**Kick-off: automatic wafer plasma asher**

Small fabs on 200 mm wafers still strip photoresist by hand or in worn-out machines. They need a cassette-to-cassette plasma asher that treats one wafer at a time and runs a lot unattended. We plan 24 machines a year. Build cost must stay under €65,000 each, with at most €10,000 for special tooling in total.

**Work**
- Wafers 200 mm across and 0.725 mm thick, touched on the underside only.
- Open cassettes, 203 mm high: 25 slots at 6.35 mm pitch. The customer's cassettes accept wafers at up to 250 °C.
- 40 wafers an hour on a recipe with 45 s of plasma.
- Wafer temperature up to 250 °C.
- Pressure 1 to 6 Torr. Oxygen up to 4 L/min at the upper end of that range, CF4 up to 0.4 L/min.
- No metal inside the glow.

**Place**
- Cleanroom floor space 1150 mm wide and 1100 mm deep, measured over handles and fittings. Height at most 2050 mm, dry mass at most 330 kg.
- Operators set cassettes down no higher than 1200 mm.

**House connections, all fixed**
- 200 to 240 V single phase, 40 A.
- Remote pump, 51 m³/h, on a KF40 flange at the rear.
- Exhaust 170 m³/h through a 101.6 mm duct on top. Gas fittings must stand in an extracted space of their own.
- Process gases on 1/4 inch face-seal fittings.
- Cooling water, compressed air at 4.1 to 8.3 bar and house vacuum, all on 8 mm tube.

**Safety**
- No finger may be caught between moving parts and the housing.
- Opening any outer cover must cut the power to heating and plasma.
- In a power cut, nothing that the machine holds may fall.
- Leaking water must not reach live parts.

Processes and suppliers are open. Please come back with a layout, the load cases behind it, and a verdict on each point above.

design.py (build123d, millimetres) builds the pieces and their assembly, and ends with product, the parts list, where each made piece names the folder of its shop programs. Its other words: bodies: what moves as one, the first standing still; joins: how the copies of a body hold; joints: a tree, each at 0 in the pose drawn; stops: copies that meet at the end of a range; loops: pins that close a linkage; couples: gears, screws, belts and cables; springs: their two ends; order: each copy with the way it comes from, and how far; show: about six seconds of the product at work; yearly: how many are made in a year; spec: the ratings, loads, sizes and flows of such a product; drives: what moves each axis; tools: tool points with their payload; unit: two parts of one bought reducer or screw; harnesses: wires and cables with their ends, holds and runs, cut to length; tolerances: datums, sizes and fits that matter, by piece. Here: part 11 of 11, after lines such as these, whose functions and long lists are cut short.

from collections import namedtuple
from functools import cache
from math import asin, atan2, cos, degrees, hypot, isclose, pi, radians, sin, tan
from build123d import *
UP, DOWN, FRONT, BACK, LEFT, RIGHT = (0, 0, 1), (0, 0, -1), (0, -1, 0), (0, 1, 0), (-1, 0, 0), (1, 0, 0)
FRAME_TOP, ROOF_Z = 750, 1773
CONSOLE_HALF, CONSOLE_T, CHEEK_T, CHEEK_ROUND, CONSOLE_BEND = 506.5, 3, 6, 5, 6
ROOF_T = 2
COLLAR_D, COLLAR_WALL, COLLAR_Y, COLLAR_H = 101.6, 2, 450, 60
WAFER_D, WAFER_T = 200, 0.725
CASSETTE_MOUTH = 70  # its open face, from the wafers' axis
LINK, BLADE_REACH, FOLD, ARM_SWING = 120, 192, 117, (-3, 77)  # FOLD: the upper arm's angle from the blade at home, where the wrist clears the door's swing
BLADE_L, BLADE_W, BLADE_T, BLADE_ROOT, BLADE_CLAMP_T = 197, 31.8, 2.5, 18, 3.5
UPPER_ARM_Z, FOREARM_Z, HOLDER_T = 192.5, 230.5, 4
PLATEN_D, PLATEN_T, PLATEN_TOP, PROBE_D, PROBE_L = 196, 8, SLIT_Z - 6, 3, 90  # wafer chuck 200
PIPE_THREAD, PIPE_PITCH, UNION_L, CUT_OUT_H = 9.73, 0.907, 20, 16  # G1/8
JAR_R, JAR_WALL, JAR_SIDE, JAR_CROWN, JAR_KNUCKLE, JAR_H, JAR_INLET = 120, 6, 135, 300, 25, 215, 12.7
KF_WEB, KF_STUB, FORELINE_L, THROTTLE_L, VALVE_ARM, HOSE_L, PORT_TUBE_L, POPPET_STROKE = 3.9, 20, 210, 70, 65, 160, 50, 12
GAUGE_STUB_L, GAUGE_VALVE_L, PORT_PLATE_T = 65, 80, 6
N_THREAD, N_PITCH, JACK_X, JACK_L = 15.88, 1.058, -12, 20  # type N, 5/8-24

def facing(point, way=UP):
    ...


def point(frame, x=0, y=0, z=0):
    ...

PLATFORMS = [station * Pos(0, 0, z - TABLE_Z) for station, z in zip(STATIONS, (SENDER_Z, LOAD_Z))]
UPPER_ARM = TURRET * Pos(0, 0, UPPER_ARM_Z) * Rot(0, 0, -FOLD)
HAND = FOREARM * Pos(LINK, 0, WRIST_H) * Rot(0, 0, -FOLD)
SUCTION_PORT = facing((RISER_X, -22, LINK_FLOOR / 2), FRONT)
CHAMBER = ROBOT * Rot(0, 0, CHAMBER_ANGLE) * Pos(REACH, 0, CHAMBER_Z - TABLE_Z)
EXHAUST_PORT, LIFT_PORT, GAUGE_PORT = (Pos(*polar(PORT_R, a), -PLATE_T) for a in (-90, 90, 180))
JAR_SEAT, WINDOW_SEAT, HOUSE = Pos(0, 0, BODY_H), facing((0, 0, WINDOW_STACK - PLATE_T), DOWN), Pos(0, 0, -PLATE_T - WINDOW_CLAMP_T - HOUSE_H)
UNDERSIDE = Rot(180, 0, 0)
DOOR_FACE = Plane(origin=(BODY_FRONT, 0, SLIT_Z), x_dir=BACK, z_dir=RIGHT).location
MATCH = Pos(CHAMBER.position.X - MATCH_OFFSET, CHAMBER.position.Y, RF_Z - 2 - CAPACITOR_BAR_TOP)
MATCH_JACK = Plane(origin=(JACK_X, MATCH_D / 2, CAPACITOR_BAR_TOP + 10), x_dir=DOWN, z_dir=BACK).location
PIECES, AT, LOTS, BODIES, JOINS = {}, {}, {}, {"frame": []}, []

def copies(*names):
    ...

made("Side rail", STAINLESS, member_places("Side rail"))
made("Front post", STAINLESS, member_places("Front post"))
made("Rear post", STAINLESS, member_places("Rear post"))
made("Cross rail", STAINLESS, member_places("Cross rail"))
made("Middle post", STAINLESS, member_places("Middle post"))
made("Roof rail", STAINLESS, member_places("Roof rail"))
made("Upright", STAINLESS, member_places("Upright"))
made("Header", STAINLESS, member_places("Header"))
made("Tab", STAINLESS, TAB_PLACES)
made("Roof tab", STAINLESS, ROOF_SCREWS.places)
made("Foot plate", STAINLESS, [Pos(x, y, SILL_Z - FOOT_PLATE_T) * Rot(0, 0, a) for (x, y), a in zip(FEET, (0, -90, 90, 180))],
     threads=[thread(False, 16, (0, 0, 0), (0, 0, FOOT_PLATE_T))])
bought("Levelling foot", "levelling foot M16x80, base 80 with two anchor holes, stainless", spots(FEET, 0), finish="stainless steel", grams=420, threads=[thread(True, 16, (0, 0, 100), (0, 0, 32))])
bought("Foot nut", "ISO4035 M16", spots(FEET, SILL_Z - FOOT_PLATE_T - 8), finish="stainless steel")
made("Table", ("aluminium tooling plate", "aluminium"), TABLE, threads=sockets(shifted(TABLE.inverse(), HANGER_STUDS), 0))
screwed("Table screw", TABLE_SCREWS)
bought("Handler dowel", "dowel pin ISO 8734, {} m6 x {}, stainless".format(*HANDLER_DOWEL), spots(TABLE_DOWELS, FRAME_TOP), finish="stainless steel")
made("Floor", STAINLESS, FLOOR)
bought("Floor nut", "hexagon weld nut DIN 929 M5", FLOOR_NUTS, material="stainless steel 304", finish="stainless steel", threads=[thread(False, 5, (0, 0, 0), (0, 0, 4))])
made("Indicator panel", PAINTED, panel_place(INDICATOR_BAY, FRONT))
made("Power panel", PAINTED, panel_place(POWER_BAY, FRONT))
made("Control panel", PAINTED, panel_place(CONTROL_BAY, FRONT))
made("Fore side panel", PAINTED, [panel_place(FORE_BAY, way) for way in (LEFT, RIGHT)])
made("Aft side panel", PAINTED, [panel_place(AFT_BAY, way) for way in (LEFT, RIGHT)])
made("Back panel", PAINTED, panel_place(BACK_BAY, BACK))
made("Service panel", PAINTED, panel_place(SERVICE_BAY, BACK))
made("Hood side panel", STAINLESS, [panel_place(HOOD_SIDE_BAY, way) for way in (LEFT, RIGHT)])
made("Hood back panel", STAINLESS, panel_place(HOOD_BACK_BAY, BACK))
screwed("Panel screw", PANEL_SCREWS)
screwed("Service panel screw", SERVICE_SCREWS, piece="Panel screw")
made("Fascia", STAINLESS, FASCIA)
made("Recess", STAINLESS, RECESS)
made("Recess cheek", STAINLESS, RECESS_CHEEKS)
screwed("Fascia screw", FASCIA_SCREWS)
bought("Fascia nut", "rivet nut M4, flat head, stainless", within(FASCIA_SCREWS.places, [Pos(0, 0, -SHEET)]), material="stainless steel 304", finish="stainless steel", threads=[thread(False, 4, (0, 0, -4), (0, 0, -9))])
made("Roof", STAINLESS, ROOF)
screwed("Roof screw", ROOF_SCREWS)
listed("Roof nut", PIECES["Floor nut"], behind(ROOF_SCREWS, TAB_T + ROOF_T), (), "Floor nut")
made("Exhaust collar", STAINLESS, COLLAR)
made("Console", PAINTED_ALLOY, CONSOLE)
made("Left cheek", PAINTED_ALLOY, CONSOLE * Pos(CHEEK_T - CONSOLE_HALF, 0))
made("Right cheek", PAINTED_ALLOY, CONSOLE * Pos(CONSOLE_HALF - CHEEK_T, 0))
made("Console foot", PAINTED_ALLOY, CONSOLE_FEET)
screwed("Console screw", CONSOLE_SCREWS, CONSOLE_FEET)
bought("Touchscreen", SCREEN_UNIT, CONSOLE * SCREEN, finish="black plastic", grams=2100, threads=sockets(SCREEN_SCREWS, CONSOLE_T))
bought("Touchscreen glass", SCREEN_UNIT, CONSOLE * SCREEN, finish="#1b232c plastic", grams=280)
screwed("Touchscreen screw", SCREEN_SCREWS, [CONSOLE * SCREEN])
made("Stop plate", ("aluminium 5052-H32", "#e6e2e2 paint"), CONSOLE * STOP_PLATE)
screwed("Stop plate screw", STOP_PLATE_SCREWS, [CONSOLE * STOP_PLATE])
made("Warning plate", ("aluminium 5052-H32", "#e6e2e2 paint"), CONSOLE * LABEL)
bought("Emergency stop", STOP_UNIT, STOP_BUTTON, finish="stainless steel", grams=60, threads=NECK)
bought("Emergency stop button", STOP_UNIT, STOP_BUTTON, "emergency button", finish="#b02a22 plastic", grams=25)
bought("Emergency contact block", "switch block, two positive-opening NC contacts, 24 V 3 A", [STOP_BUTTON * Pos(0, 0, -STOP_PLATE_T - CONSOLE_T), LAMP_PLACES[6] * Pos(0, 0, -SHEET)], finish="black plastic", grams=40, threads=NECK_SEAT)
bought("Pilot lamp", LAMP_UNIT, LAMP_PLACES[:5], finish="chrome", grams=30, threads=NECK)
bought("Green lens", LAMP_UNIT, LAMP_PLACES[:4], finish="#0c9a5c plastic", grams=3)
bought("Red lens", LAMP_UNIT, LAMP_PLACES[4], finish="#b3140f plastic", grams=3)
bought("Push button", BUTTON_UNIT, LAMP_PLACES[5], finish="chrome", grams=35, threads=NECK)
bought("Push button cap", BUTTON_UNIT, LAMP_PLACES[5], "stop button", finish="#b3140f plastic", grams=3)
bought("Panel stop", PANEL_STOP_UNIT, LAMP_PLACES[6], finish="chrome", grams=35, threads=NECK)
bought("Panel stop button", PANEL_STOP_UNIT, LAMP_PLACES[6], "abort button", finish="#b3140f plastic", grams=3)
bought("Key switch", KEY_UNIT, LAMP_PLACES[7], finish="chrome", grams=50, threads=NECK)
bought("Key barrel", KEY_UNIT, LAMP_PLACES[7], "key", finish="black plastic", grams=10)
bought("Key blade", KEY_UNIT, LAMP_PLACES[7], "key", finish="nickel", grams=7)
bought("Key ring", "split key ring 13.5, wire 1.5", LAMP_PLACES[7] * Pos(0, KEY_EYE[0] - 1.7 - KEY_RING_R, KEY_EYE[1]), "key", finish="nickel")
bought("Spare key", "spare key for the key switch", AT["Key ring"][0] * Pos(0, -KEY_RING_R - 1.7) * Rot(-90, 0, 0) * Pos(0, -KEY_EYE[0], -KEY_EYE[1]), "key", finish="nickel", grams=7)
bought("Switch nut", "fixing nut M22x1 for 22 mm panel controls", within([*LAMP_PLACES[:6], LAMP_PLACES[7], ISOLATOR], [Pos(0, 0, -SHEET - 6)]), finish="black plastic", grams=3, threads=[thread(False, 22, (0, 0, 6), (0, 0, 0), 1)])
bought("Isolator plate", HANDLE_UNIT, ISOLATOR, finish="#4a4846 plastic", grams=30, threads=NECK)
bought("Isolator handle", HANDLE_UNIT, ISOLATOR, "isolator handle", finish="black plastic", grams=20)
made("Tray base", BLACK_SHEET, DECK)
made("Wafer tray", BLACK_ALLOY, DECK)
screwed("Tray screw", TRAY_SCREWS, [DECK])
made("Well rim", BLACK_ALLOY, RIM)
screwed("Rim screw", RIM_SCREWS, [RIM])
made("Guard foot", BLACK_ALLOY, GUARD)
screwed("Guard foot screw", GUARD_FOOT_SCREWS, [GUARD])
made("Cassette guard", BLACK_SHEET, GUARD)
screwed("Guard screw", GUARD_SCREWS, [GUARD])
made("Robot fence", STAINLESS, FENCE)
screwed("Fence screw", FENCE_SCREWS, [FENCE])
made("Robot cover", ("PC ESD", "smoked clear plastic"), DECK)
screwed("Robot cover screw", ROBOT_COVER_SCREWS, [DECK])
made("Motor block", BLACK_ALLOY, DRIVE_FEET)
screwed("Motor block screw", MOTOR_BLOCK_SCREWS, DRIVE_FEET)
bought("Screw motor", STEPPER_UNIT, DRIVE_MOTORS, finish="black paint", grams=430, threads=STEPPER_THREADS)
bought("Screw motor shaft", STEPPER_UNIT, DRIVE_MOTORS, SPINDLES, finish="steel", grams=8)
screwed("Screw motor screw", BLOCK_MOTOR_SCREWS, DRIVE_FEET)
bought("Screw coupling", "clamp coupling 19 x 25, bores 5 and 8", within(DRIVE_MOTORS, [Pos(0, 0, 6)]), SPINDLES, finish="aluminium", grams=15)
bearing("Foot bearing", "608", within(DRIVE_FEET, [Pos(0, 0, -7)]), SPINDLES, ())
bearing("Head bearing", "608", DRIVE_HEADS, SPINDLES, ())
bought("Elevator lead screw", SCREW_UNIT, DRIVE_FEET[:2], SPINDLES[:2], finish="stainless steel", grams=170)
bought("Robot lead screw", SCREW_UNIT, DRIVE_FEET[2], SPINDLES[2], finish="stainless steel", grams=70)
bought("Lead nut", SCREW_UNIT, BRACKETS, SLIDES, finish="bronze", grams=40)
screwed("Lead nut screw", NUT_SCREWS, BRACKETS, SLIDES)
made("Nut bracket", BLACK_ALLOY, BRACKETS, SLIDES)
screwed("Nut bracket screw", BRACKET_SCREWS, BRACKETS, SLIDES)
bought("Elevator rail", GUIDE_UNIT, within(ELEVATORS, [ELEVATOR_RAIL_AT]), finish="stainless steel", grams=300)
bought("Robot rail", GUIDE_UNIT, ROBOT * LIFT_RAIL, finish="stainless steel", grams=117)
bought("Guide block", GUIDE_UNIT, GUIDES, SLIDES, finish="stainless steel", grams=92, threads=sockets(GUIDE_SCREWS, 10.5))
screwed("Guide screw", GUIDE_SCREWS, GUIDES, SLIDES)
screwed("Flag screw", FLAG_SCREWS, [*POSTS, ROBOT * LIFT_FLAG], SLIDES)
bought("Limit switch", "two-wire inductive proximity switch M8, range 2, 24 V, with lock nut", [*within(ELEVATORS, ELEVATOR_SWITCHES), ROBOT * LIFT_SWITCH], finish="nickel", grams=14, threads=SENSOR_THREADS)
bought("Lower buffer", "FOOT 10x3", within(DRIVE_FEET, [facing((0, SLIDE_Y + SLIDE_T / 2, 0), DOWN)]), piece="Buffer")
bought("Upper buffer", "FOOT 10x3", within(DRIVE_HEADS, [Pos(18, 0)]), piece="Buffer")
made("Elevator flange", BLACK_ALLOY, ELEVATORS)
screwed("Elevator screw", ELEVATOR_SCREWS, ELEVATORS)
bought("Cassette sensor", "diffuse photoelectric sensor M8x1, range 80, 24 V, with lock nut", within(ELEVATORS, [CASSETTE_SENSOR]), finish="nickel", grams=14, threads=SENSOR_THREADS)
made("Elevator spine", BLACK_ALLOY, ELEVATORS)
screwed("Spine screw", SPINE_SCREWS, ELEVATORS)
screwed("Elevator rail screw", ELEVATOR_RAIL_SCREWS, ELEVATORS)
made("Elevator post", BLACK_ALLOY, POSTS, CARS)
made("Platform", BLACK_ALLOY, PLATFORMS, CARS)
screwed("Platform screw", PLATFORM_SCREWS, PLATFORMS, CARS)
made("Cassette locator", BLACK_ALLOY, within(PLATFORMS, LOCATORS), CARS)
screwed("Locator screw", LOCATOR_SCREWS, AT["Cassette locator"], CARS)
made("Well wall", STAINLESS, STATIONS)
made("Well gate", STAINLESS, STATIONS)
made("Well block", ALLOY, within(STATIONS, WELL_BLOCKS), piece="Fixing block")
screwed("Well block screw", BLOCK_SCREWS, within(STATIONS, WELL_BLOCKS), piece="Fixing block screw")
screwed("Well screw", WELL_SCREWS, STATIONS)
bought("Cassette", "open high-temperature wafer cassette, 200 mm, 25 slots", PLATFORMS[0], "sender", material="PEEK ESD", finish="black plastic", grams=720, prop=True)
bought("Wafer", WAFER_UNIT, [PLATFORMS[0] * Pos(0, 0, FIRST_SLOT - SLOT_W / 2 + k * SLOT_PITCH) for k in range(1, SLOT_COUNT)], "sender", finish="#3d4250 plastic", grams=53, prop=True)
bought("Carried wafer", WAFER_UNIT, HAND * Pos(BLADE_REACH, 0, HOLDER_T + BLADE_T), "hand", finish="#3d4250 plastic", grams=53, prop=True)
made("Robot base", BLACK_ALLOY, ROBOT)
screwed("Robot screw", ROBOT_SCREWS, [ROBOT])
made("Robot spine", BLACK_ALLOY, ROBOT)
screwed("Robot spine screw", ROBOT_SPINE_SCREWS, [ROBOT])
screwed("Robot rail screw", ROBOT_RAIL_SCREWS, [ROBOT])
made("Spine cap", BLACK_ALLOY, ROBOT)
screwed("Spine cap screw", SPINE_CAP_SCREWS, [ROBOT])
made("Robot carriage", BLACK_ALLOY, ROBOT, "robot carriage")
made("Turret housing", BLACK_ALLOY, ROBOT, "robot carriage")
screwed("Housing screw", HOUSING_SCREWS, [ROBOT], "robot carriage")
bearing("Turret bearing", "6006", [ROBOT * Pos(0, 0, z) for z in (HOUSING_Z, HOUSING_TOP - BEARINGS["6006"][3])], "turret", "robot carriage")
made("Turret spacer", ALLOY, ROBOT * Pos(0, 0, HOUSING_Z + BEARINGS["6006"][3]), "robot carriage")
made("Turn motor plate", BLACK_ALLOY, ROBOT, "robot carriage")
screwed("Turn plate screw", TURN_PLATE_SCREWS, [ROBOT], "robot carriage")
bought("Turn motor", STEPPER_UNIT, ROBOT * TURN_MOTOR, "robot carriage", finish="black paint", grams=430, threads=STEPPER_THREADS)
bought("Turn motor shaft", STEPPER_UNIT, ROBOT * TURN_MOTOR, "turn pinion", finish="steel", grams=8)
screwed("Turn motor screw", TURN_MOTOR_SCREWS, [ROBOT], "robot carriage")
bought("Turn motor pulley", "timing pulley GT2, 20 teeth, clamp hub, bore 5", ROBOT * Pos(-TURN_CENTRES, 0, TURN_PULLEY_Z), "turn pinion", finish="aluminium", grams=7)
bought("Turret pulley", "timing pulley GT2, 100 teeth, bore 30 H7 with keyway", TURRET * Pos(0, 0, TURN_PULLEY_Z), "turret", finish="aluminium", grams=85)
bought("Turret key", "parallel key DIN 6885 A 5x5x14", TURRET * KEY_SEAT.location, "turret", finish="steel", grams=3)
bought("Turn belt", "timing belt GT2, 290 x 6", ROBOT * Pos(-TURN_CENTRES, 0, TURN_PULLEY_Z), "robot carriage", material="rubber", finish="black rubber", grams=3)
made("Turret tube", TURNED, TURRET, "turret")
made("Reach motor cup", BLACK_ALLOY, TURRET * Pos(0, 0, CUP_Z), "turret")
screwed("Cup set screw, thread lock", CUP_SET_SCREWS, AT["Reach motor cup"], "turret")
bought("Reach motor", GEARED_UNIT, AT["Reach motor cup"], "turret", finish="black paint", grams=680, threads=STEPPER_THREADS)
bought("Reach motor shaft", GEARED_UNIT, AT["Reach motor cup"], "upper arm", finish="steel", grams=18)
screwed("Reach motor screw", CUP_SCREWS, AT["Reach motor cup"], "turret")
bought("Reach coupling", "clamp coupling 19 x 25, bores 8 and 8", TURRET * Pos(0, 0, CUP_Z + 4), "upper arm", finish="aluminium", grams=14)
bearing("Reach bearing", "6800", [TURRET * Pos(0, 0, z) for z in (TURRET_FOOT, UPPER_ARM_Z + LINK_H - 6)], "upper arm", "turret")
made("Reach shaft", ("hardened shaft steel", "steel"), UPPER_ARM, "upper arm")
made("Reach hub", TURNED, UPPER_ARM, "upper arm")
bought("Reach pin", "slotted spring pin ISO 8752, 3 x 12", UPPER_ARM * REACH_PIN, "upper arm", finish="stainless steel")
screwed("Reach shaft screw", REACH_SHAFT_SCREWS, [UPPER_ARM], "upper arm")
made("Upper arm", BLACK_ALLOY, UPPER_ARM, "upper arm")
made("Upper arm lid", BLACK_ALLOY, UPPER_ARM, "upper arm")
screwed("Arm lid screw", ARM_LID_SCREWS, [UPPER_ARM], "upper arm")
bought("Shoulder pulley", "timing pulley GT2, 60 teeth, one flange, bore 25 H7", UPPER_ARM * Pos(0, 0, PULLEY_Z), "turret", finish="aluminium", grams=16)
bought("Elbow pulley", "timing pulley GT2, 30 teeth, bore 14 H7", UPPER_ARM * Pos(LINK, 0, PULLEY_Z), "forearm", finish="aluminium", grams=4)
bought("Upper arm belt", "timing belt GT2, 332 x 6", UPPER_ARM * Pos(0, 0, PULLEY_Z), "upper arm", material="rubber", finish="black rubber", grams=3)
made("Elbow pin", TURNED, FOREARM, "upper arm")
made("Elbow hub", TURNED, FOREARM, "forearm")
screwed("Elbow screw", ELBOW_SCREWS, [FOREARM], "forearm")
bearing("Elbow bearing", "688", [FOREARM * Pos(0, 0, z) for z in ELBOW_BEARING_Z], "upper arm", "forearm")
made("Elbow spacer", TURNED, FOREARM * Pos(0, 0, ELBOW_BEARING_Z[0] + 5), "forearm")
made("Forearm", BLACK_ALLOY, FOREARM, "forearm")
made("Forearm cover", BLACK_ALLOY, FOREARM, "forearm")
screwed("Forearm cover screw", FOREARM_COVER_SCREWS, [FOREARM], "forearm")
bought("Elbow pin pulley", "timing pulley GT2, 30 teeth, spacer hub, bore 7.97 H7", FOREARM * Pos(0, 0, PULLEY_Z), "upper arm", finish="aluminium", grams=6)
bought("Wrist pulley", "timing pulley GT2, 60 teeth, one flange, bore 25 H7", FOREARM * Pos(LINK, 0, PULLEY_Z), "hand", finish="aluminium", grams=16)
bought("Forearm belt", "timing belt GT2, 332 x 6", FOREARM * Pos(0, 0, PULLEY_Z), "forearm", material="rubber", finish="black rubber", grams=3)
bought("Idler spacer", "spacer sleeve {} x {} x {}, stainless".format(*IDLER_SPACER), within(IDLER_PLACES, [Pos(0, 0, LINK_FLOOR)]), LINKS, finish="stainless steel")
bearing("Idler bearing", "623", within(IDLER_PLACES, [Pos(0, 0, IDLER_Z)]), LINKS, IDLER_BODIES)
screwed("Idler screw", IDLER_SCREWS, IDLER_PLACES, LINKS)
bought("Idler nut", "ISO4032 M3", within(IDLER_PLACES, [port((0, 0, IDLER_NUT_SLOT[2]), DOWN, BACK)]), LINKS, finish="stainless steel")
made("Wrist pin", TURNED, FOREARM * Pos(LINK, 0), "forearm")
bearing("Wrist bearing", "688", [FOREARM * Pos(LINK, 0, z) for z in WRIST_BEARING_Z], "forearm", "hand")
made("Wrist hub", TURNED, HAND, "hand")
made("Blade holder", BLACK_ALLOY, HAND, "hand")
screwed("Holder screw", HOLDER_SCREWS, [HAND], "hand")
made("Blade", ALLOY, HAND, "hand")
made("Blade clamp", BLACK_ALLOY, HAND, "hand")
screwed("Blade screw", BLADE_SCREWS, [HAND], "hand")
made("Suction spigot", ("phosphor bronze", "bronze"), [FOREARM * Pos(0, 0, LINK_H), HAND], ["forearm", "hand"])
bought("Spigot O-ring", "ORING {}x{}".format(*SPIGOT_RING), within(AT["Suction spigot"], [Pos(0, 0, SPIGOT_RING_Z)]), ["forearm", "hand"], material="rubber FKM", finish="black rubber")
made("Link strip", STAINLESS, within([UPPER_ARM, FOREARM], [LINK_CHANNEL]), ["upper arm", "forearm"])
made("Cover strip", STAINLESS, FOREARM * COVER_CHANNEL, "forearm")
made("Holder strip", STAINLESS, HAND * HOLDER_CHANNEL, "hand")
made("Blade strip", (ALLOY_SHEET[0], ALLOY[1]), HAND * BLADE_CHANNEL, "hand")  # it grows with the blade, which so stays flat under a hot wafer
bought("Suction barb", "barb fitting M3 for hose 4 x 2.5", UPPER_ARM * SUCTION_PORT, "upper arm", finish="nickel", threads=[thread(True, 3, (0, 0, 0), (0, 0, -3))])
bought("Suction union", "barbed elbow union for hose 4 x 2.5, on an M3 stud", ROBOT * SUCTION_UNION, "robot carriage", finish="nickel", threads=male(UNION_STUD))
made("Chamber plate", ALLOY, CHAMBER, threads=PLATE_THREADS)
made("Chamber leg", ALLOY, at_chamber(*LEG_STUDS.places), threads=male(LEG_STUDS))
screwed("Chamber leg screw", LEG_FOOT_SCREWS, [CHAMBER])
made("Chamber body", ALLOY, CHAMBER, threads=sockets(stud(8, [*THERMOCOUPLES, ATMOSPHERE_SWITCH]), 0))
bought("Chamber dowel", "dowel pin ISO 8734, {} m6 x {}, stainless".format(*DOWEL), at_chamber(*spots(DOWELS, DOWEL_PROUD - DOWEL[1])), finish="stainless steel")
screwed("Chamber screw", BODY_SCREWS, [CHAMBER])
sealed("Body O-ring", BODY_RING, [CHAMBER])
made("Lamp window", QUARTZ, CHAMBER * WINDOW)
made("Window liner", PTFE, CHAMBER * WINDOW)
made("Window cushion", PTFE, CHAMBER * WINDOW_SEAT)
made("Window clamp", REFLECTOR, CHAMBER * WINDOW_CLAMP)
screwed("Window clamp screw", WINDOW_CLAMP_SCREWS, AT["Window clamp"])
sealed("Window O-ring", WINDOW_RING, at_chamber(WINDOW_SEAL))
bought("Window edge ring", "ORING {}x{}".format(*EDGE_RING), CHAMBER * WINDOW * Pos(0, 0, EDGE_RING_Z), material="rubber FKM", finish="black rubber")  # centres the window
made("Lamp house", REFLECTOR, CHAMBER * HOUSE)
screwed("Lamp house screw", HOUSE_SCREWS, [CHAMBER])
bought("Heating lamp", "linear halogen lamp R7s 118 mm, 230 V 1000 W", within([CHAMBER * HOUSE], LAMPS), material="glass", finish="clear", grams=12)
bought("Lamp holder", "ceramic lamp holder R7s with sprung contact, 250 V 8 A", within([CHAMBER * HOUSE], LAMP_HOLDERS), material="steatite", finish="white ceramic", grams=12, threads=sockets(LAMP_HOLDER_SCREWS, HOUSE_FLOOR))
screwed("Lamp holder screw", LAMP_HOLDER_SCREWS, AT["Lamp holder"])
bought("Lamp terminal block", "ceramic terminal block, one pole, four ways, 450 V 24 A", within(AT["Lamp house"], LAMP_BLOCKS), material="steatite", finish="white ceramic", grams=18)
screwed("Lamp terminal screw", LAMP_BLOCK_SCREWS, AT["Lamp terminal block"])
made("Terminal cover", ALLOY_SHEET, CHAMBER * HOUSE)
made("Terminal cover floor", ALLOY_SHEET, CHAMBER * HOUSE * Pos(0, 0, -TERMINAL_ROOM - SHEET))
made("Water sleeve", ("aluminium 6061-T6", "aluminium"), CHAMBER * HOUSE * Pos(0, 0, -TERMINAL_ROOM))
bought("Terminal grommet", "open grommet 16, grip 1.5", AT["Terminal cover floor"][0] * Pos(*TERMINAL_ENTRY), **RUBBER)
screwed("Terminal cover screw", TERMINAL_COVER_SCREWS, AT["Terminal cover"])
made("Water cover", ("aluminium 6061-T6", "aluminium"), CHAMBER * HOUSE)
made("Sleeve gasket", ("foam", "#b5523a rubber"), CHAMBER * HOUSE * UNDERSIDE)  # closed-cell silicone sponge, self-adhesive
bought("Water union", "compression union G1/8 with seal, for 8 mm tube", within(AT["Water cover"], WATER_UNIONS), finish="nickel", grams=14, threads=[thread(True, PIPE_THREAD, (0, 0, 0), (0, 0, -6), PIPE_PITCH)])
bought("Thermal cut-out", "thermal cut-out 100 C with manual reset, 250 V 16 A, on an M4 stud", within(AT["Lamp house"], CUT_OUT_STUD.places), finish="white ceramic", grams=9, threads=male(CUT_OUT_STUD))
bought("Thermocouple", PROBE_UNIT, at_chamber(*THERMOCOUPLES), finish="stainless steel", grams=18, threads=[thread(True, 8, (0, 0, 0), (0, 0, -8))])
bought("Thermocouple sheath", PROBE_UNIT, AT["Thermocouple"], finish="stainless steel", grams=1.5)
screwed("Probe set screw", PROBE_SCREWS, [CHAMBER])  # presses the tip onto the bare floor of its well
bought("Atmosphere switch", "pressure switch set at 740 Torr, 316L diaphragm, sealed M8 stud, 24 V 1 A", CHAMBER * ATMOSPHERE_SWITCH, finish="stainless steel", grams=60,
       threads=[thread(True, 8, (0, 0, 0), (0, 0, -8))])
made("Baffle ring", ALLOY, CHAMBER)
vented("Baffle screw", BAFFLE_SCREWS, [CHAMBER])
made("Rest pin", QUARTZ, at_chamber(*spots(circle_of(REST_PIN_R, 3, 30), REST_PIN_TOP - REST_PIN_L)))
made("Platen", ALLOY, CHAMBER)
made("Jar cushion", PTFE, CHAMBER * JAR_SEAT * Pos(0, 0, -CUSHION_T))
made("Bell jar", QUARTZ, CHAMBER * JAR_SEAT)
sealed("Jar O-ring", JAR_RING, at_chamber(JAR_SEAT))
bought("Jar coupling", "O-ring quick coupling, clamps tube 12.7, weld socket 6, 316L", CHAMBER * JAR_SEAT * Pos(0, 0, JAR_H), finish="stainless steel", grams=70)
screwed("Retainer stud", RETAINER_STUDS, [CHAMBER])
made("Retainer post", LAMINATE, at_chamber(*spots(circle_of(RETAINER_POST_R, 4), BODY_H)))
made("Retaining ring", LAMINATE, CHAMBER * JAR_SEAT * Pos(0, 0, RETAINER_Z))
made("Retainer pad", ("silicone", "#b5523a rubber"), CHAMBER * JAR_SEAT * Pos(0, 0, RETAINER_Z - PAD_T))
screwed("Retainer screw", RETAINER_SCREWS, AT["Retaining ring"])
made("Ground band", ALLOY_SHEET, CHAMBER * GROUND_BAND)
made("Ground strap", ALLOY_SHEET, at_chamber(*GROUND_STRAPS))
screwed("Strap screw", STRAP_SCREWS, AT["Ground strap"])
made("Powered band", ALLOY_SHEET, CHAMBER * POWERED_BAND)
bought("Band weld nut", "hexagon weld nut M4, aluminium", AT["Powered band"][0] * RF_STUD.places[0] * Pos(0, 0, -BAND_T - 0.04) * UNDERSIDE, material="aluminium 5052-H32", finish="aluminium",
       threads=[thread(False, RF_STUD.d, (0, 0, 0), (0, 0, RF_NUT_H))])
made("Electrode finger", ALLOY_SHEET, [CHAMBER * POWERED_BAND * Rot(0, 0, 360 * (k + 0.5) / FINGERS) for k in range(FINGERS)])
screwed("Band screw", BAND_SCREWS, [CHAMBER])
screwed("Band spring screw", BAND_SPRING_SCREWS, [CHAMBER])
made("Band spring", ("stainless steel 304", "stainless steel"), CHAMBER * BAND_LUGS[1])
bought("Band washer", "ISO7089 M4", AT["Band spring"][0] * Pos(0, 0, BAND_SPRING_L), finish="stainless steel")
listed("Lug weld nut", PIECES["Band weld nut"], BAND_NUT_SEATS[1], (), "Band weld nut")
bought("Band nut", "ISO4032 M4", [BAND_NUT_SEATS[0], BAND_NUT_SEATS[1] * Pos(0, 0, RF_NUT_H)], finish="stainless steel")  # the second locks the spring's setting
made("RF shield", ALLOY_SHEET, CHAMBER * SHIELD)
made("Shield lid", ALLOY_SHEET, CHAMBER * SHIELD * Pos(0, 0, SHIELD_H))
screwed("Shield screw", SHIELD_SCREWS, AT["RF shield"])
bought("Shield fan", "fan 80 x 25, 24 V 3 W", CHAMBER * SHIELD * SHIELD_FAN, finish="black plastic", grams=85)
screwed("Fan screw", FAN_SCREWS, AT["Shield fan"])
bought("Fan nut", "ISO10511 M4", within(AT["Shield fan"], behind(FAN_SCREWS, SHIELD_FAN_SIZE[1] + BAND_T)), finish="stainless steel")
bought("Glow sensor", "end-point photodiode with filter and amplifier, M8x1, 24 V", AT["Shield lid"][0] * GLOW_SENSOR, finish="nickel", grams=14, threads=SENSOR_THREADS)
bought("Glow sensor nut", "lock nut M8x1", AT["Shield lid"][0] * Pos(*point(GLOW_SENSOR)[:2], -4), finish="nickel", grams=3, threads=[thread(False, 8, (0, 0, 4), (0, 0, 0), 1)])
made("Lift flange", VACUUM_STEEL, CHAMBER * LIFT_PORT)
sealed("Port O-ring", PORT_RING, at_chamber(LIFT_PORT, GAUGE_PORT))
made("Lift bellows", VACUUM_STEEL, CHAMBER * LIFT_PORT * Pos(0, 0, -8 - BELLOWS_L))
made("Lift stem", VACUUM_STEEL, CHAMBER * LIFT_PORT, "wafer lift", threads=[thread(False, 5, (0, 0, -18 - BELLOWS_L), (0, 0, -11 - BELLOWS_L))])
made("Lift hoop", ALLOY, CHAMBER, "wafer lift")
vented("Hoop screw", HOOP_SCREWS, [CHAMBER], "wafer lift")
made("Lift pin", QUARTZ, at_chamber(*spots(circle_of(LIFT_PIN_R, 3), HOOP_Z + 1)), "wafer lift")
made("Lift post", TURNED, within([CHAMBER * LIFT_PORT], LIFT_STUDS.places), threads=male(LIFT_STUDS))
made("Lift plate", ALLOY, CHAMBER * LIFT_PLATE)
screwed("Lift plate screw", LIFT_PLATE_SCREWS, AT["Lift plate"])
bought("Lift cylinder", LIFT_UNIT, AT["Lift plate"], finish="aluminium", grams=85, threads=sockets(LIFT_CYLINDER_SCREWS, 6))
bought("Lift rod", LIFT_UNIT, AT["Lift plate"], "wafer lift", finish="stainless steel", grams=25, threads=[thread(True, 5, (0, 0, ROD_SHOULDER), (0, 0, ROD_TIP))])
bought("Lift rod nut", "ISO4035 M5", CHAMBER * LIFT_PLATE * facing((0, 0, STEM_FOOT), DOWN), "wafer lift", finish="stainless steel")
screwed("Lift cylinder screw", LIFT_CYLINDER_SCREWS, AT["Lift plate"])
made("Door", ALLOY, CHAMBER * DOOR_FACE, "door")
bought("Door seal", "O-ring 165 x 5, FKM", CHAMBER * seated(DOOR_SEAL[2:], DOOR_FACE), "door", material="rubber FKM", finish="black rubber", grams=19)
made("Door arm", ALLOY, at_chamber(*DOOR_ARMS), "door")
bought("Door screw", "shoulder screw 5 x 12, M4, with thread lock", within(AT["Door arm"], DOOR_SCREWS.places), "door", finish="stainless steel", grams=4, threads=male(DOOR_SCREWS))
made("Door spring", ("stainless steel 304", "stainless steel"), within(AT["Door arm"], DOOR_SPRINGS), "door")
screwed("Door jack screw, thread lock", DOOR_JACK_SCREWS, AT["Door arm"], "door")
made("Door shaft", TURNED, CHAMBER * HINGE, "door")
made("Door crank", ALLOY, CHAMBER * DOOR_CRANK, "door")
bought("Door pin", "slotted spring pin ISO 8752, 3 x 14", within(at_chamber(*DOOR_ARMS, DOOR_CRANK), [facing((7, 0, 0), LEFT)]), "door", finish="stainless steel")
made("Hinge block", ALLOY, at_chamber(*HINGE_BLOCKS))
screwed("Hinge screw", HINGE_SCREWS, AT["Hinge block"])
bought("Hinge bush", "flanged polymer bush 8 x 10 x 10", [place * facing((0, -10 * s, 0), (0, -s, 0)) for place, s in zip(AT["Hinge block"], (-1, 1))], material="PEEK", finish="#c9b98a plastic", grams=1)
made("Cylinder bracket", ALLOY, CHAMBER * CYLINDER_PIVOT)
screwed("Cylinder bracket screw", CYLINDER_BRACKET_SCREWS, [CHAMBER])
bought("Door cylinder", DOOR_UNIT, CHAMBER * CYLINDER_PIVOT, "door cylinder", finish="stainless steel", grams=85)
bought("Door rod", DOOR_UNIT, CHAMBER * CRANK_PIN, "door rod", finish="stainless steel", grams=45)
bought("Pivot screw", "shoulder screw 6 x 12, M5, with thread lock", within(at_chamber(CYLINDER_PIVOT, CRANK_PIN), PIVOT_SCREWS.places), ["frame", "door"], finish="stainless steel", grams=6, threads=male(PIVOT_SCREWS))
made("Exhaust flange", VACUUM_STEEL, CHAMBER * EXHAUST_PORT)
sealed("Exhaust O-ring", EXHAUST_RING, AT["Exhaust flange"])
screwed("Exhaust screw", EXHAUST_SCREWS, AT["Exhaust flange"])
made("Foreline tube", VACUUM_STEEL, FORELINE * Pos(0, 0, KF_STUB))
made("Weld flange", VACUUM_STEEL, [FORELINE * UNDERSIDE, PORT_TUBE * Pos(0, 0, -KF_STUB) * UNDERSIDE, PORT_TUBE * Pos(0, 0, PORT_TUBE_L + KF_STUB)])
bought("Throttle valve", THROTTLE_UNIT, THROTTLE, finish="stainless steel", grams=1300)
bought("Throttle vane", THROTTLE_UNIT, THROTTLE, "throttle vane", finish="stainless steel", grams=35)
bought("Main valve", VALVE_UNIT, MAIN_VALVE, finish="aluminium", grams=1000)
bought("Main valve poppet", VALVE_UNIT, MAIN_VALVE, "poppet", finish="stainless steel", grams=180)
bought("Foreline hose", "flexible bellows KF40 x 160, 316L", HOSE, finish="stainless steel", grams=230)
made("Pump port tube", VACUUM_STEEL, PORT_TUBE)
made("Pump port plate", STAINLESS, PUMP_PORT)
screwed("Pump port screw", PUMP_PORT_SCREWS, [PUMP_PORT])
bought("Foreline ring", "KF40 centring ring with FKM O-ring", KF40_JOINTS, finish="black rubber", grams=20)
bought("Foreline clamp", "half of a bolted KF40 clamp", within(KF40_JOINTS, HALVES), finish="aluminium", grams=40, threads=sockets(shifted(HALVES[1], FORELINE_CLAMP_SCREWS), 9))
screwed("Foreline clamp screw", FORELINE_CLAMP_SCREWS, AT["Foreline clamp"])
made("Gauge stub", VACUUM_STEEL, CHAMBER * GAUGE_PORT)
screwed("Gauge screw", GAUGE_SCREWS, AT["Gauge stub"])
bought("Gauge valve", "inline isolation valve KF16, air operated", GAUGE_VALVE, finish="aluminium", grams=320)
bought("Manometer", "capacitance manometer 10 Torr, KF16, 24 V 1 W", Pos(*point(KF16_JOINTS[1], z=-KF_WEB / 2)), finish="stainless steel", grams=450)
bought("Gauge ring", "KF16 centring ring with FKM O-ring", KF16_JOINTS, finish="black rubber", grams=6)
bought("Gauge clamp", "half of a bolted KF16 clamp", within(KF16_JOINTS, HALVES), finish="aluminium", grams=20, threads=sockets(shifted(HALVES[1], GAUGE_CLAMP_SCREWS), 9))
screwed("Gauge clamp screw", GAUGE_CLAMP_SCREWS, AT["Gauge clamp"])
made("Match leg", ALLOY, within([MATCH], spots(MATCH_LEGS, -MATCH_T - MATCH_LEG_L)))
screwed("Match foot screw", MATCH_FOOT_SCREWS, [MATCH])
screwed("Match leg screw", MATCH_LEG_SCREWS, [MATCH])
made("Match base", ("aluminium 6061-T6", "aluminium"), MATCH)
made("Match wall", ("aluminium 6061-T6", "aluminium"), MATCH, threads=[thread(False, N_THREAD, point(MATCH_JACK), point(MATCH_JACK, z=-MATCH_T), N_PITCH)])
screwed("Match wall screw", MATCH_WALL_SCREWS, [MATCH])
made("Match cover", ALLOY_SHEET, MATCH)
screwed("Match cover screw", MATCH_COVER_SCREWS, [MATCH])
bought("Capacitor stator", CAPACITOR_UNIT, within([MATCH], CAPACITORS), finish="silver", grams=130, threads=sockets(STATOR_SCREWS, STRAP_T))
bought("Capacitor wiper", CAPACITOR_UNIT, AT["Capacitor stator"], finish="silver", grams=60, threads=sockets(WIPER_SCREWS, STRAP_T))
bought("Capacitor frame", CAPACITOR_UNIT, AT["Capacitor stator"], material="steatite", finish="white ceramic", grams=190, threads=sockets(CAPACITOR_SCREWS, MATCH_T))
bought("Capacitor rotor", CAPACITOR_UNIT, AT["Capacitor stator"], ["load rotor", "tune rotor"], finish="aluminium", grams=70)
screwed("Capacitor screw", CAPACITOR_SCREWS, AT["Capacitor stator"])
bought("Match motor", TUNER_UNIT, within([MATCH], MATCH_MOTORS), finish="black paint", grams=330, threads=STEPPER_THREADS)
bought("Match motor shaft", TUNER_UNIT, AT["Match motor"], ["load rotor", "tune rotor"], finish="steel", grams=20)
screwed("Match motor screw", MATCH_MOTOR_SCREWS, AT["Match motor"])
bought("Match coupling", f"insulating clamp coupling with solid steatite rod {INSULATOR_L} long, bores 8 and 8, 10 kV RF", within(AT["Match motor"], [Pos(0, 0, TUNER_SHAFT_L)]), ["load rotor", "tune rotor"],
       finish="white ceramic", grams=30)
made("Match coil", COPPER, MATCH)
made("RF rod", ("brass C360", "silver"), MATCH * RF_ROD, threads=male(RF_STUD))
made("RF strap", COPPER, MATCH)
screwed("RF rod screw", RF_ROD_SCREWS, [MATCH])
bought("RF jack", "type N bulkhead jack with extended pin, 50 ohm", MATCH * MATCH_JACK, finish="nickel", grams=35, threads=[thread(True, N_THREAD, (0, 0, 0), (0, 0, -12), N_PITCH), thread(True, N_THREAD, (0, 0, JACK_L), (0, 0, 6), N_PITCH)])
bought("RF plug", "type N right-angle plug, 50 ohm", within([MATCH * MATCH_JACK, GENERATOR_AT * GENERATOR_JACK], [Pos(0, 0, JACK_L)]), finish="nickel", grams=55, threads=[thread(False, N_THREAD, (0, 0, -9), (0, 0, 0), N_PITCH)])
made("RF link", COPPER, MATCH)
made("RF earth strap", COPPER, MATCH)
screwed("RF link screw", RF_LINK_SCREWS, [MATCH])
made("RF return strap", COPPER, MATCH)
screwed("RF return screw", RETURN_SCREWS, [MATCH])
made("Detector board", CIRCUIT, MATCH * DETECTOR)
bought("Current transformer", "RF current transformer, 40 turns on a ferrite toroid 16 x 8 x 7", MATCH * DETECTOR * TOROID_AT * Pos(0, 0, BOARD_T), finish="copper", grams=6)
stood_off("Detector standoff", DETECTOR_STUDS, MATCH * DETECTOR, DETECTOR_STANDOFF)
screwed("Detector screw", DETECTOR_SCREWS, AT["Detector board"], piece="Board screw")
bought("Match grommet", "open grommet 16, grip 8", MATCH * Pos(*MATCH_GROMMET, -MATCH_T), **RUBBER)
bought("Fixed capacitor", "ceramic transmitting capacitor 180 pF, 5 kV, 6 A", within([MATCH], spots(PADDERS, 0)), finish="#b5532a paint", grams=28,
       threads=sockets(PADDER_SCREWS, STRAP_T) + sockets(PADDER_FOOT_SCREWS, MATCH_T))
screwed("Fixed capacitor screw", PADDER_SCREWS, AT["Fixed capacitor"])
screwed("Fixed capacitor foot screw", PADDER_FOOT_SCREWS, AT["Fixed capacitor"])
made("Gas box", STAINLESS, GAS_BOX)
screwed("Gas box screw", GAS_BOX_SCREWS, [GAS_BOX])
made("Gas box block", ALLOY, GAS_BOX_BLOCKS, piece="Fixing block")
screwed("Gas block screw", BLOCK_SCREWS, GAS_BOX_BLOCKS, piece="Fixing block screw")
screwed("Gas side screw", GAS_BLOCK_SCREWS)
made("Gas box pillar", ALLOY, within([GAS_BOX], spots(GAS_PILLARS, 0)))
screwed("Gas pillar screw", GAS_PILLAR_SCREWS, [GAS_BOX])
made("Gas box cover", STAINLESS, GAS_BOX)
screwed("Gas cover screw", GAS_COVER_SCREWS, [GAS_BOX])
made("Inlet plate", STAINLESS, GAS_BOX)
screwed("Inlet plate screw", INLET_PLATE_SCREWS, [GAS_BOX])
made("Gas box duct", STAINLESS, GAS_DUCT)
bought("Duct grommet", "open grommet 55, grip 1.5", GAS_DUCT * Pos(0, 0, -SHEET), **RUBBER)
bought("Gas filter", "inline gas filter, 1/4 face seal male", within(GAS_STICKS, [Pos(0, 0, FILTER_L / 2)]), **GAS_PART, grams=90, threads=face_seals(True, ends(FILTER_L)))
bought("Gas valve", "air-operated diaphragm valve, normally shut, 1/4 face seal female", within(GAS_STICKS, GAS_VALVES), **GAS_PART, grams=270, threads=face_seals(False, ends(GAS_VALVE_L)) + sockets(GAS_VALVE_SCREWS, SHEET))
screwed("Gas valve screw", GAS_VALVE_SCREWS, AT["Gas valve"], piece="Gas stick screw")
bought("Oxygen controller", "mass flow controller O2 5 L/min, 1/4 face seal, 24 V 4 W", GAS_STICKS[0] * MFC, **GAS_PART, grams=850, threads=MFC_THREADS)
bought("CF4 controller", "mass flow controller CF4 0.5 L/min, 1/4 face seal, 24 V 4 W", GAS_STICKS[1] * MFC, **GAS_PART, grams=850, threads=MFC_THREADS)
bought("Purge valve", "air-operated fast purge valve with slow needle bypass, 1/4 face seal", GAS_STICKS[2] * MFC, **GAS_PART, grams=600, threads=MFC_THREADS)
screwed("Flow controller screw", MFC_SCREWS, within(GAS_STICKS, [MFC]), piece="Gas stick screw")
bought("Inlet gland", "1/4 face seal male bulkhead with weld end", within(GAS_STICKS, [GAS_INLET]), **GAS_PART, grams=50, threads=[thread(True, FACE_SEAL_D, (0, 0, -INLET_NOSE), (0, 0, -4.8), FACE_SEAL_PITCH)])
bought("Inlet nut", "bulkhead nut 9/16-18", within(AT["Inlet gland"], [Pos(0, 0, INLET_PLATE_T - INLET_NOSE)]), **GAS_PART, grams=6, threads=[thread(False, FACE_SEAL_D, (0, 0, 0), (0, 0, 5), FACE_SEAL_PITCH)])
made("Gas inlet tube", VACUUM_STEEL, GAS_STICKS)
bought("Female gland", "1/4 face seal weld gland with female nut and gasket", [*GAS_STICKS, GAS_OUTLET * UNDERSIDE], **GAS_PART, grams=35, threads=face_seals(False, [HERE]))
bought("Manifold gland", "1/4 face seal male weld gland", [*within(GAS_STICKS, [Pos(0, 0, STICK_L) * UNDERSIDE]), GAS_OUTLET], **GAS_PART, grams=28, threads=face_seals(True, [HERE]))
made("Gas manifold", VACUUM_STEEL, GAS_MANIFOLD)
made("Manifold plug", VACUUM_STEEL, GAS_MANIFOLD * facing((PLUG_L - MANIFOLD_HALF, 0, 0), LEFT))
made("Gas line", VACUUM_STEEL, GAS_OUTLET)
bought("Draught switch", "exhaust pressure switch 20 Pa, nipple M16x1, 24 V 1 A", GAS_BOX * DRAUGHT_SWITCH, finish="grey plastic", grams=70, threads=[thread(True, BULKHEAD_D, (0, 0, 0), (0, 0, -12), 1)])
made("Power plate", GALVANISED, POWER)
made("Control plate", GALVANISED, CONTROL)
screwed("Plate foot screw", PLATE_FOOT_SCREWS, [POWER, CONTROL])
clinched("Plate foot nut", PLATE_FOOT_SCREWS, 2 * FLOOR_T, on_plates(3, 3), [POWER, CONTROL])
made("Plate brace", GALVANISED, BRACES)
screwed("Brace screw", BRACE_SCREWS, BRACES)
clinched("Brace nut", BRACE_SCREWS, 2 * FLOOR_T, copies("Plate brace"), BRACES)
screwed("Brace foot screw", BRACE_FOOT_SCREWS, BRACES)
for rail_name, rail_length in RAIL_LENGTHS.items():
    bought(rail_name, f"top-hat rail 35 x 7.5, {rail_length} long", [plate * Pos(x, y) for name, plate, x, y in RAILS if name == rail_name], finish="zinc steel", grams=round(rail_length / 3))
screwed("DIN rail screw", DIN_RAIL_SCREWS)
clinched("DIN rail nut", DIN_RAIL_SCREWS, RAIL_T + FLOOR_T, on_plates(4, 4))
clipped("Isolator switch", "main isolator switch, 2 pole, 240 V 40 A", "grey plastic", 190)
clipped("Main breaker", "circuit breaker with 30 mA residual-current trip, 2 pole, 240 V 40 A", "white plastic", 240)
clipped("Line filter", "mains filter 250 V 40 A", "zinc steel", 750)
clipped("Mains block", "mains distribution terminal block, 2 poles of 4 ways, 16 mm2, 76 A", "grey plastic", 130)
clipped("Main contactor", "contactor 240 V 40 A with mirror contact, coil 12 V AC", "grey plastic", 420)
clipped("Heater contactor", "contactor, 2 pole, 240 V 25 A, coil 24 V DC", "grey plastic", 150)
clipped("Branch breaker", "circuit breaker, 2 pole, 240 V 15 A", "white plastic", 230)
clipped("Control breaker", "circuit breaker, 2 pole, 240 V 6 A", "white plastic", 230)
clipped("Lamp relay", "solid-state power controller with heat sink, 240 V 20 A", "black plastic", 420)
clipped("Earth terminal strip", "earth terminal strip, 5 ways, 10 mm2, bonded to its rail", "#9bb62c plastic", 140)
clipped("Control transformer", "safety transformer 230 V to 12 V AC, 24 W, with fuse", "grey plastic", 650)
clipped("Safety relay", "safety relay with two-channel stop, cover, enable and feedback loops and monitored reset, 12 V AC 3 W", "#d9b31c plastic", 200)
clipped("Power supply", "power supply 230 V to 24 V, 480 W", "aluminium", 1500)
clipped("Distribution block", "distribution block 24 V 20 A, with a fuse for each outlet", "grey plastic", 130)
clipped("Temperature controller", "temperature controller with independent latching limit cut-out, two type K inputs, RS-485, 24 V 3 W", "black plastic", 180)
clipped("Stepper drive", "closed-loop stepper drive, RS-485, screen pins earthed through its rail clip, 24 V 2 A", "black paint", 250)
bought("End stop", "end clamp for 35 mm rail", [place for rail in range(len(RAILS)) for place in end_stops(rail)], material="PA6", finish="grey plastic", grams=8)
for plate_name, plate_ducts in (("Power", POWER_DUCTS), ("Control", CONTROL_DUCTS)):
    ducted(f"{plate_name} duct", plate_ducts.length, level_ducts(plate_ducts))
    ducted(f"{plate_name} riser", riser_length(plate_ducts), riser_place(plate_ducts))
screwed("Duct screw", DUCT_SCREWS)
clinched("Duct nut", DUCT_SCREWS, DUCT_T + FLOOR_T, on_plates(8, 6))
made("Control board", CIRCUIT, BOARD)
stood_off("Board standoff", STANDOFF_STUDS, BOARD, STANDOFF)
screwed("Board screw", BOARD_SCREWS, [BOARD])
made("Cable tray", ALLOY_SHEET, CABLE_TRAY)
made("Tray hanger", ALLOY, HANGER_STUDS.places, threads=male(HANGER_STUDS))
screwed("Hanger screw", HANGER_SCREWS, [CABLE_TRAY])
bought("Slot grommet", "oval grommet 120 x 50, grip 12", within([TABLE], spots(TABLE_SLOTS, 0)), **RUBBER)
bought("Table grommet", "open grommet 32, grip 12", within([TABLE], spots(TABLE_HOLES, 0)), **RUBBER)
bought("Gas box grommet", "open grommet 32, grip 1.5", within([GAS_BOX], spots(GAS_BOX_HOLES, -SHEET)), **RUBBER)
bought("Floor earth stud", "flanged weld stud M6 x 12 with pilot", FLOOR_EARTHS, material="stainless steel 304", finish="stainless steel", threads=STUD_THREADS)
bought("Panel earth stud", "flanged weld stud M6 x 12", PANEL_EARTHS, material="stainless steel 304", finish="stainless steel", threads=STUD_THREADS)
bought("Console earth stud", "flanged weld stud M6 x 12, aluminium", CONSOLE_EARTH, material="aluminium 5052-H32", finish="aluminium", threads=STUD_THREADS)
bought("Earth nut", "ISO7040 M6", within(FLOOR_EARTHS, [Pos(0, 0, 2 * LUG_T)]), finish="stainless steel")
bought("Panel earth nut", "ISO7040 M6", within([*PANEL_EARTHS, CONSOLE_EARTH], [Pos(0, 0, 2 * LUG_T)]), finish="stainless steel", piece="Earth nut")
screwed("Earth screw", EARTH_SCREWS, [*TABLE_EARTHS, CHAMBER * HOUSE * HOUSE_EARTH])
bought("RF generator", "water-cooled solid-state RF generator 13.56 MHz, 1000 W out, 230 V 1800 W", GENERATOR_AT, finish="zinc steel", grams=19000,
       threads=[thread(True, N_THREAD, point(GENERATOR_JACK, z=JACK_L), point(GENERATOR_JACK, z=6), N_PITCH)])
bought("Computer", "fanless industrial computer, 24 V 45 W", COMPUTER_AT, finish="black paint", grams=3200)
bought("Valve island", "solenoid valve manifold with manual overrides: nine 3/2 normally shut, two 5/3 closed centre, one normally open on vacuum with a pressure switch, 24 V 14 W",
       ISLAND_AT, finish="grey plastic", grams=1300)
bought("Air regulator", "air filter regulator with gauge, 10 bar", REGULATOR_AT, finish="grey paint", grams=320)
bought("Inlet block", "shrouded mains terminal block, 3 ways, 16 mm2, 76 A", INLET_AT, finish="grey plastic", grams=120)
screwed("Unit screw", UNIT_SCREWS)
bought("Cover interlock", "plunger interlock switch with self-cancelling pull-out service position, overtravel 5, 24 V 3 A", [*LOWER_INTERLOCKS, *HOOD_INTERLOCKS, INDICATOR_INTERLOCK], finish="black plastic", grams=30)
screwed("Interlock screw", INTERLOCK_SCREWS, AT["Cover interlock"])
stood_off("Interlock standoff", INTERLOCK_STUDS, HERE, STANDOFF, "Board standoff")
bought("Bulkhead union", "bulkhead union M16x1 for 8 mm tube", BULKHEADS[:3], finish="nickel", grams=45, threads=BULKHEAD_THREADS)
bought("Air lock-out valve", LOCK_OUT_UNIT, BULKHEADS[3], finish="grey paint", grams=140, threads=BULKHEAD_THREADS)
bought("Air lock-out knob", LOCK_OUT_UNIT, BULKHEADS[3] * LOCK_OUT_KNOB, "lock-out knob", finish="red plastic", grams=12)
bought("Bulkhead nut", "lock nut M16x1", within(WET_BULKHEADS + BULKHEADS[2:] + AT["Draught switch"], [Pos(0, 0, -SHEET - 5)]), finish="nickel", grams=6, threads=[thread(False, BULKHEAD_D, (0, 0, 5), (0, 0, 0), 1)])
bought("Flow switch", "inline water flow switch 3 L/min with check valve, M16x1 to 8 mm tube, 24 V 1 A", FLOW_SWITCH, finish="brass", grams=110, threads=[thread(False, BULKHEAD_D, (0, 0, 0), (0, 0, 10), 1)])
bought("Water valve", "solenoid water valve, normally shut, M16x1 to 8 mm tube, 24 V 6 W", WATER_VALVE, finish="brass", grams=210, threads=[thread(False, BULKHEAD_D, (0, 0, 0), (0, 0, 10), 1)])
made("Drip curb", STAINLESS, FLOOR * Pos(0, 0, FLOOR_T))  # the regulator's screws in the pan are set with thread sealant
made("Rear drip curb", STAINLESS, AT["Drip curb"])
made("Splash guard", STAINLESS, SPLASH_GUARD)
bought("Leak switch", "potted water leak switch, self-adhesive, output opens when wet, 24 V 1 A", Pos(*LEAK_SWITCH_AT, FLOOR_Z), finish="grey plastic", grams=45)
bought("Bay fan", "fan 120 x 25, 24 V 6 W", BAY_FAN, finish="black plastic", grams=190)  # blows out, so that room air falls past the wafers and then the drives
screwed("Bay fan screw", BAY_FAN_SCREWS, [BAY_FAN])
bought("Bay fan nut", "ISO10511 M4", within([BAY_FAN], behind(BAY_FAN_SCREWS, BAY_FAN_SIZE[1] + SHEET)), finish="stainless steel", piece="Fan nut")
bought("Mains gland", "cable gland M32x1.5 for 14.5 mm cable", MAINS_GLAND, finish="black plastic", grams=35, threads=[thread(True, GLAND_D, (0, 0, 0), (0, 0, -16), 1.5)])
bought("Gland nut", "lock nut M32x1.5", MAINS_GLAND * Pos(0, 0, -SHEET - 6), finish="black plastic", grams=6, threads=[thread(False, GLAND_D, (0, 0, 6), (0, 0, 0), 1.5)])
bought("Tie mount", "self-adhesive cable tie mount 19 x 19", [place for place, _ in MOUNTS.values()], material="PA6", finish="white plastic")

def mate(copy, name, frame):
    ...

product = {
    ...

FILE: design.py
    "spec": {
        "grams": 270000,
        "size": [2 * CONSOLE_HALF, None, ROOF_Z + ROOF_T + COLLAR_H],
        "volts": 230, "watts": 5300, "wafer": WAFER_D, "mbar": 0.1, "range_c": [20, 300], "meets": ["O2 plasma", "CF4"],
        "vacuum": copies("Chamber body", "Chamber plate", "Bell jar", "Lamp window", "Door", "Exhaust flange", "Foreline tube", "Gauge stub", "Lift flange", "Lift bellows"),
        "wetted": copies("Gas inlet tube", "Gas manifold", "Gas line"),
        "hot": dict.fromkeys(copies("Heating lamp"), 600),
        "flows": [
            {"of": "oxygen", "bar": 1, "in": point(AT["Inlet gland"][0], z=-3), "out": point(CHAMBER * JAR_SEAT, z=JAR_H - 10), "bore": 4},
            {"of": "vacuum", "bar": -1, "in": point(CHAMBER * EXHAUST_PORT), "out": point(AT["Weld flange"][2], z=-5),
             "open": {"throttle": 90, "main valve": POPPET_STROKE}, "shut": {"main valve": 0}, "bore": 34},
            {"of": "water", "bar": 4, "in": point(AT["Water union"][1], z=UNION_L - 3), "out": point(AT["Water union"][0], z=UNION_L - 3), "bore": 5.5},
            {"of": "vacuum", "bar": -0.7, "in": point(UPPER_ARM * SUCTION_PORT, z=6), "out": point(HAND, BLADE_REACH - 2, 0, HOLDER_T + BLADE_T - 0.6), "bore": 0.8},
        ],
        "loads": [*[{"on": copy, "newtons": 30} for copy in copies("Platform")], {"in": "Water cover-1", "bar": 4}],
        "mates": [
            mate("Weld flange-1", "KF40 flange", AT["Weld flange"][0]), mate("Weld flange-3", "KF40 flange", AT["Weld flange"][2]),
            mate("Gauge stub-1", "KF16 flange", CHAMBER * GAUGE_PORT * UNDERSIDE * Pos(0, 0, GAUGE_STUB_L)),
            mate("Chamber body-1", "slit 200 low", CHAMBER * DOOR_FACE * UNDERSIDE),
            *[mate(copy, "face seal 1/4 male", place) for copy, place in zip(copies("Inlet gland"), AT["Inlet gland"])],
            mate("Cassette-1", "wafer slots 200", PLATFORMS[0] * facing((CASSETTE_MOUTH, 0, 0), RIGHT)),
            mate("Platen-1", "wafer chuck 200", CHAMBER * Pos(0, 0, PLATEN_TOP)), ["Carried wafer-1", "wafer 200"], ["Oxygen controller-1", "MFC foot"],
            mate("RF jack-1", "N jack", MATCH * MATCH_JACK * Pos(0, 0, JACK_L)), mate("Bell jar-1", "tube 12.7", CHAMBER * JAR_SEAT * Pos(0, 0, JAR_H)),
        ],
    },
}
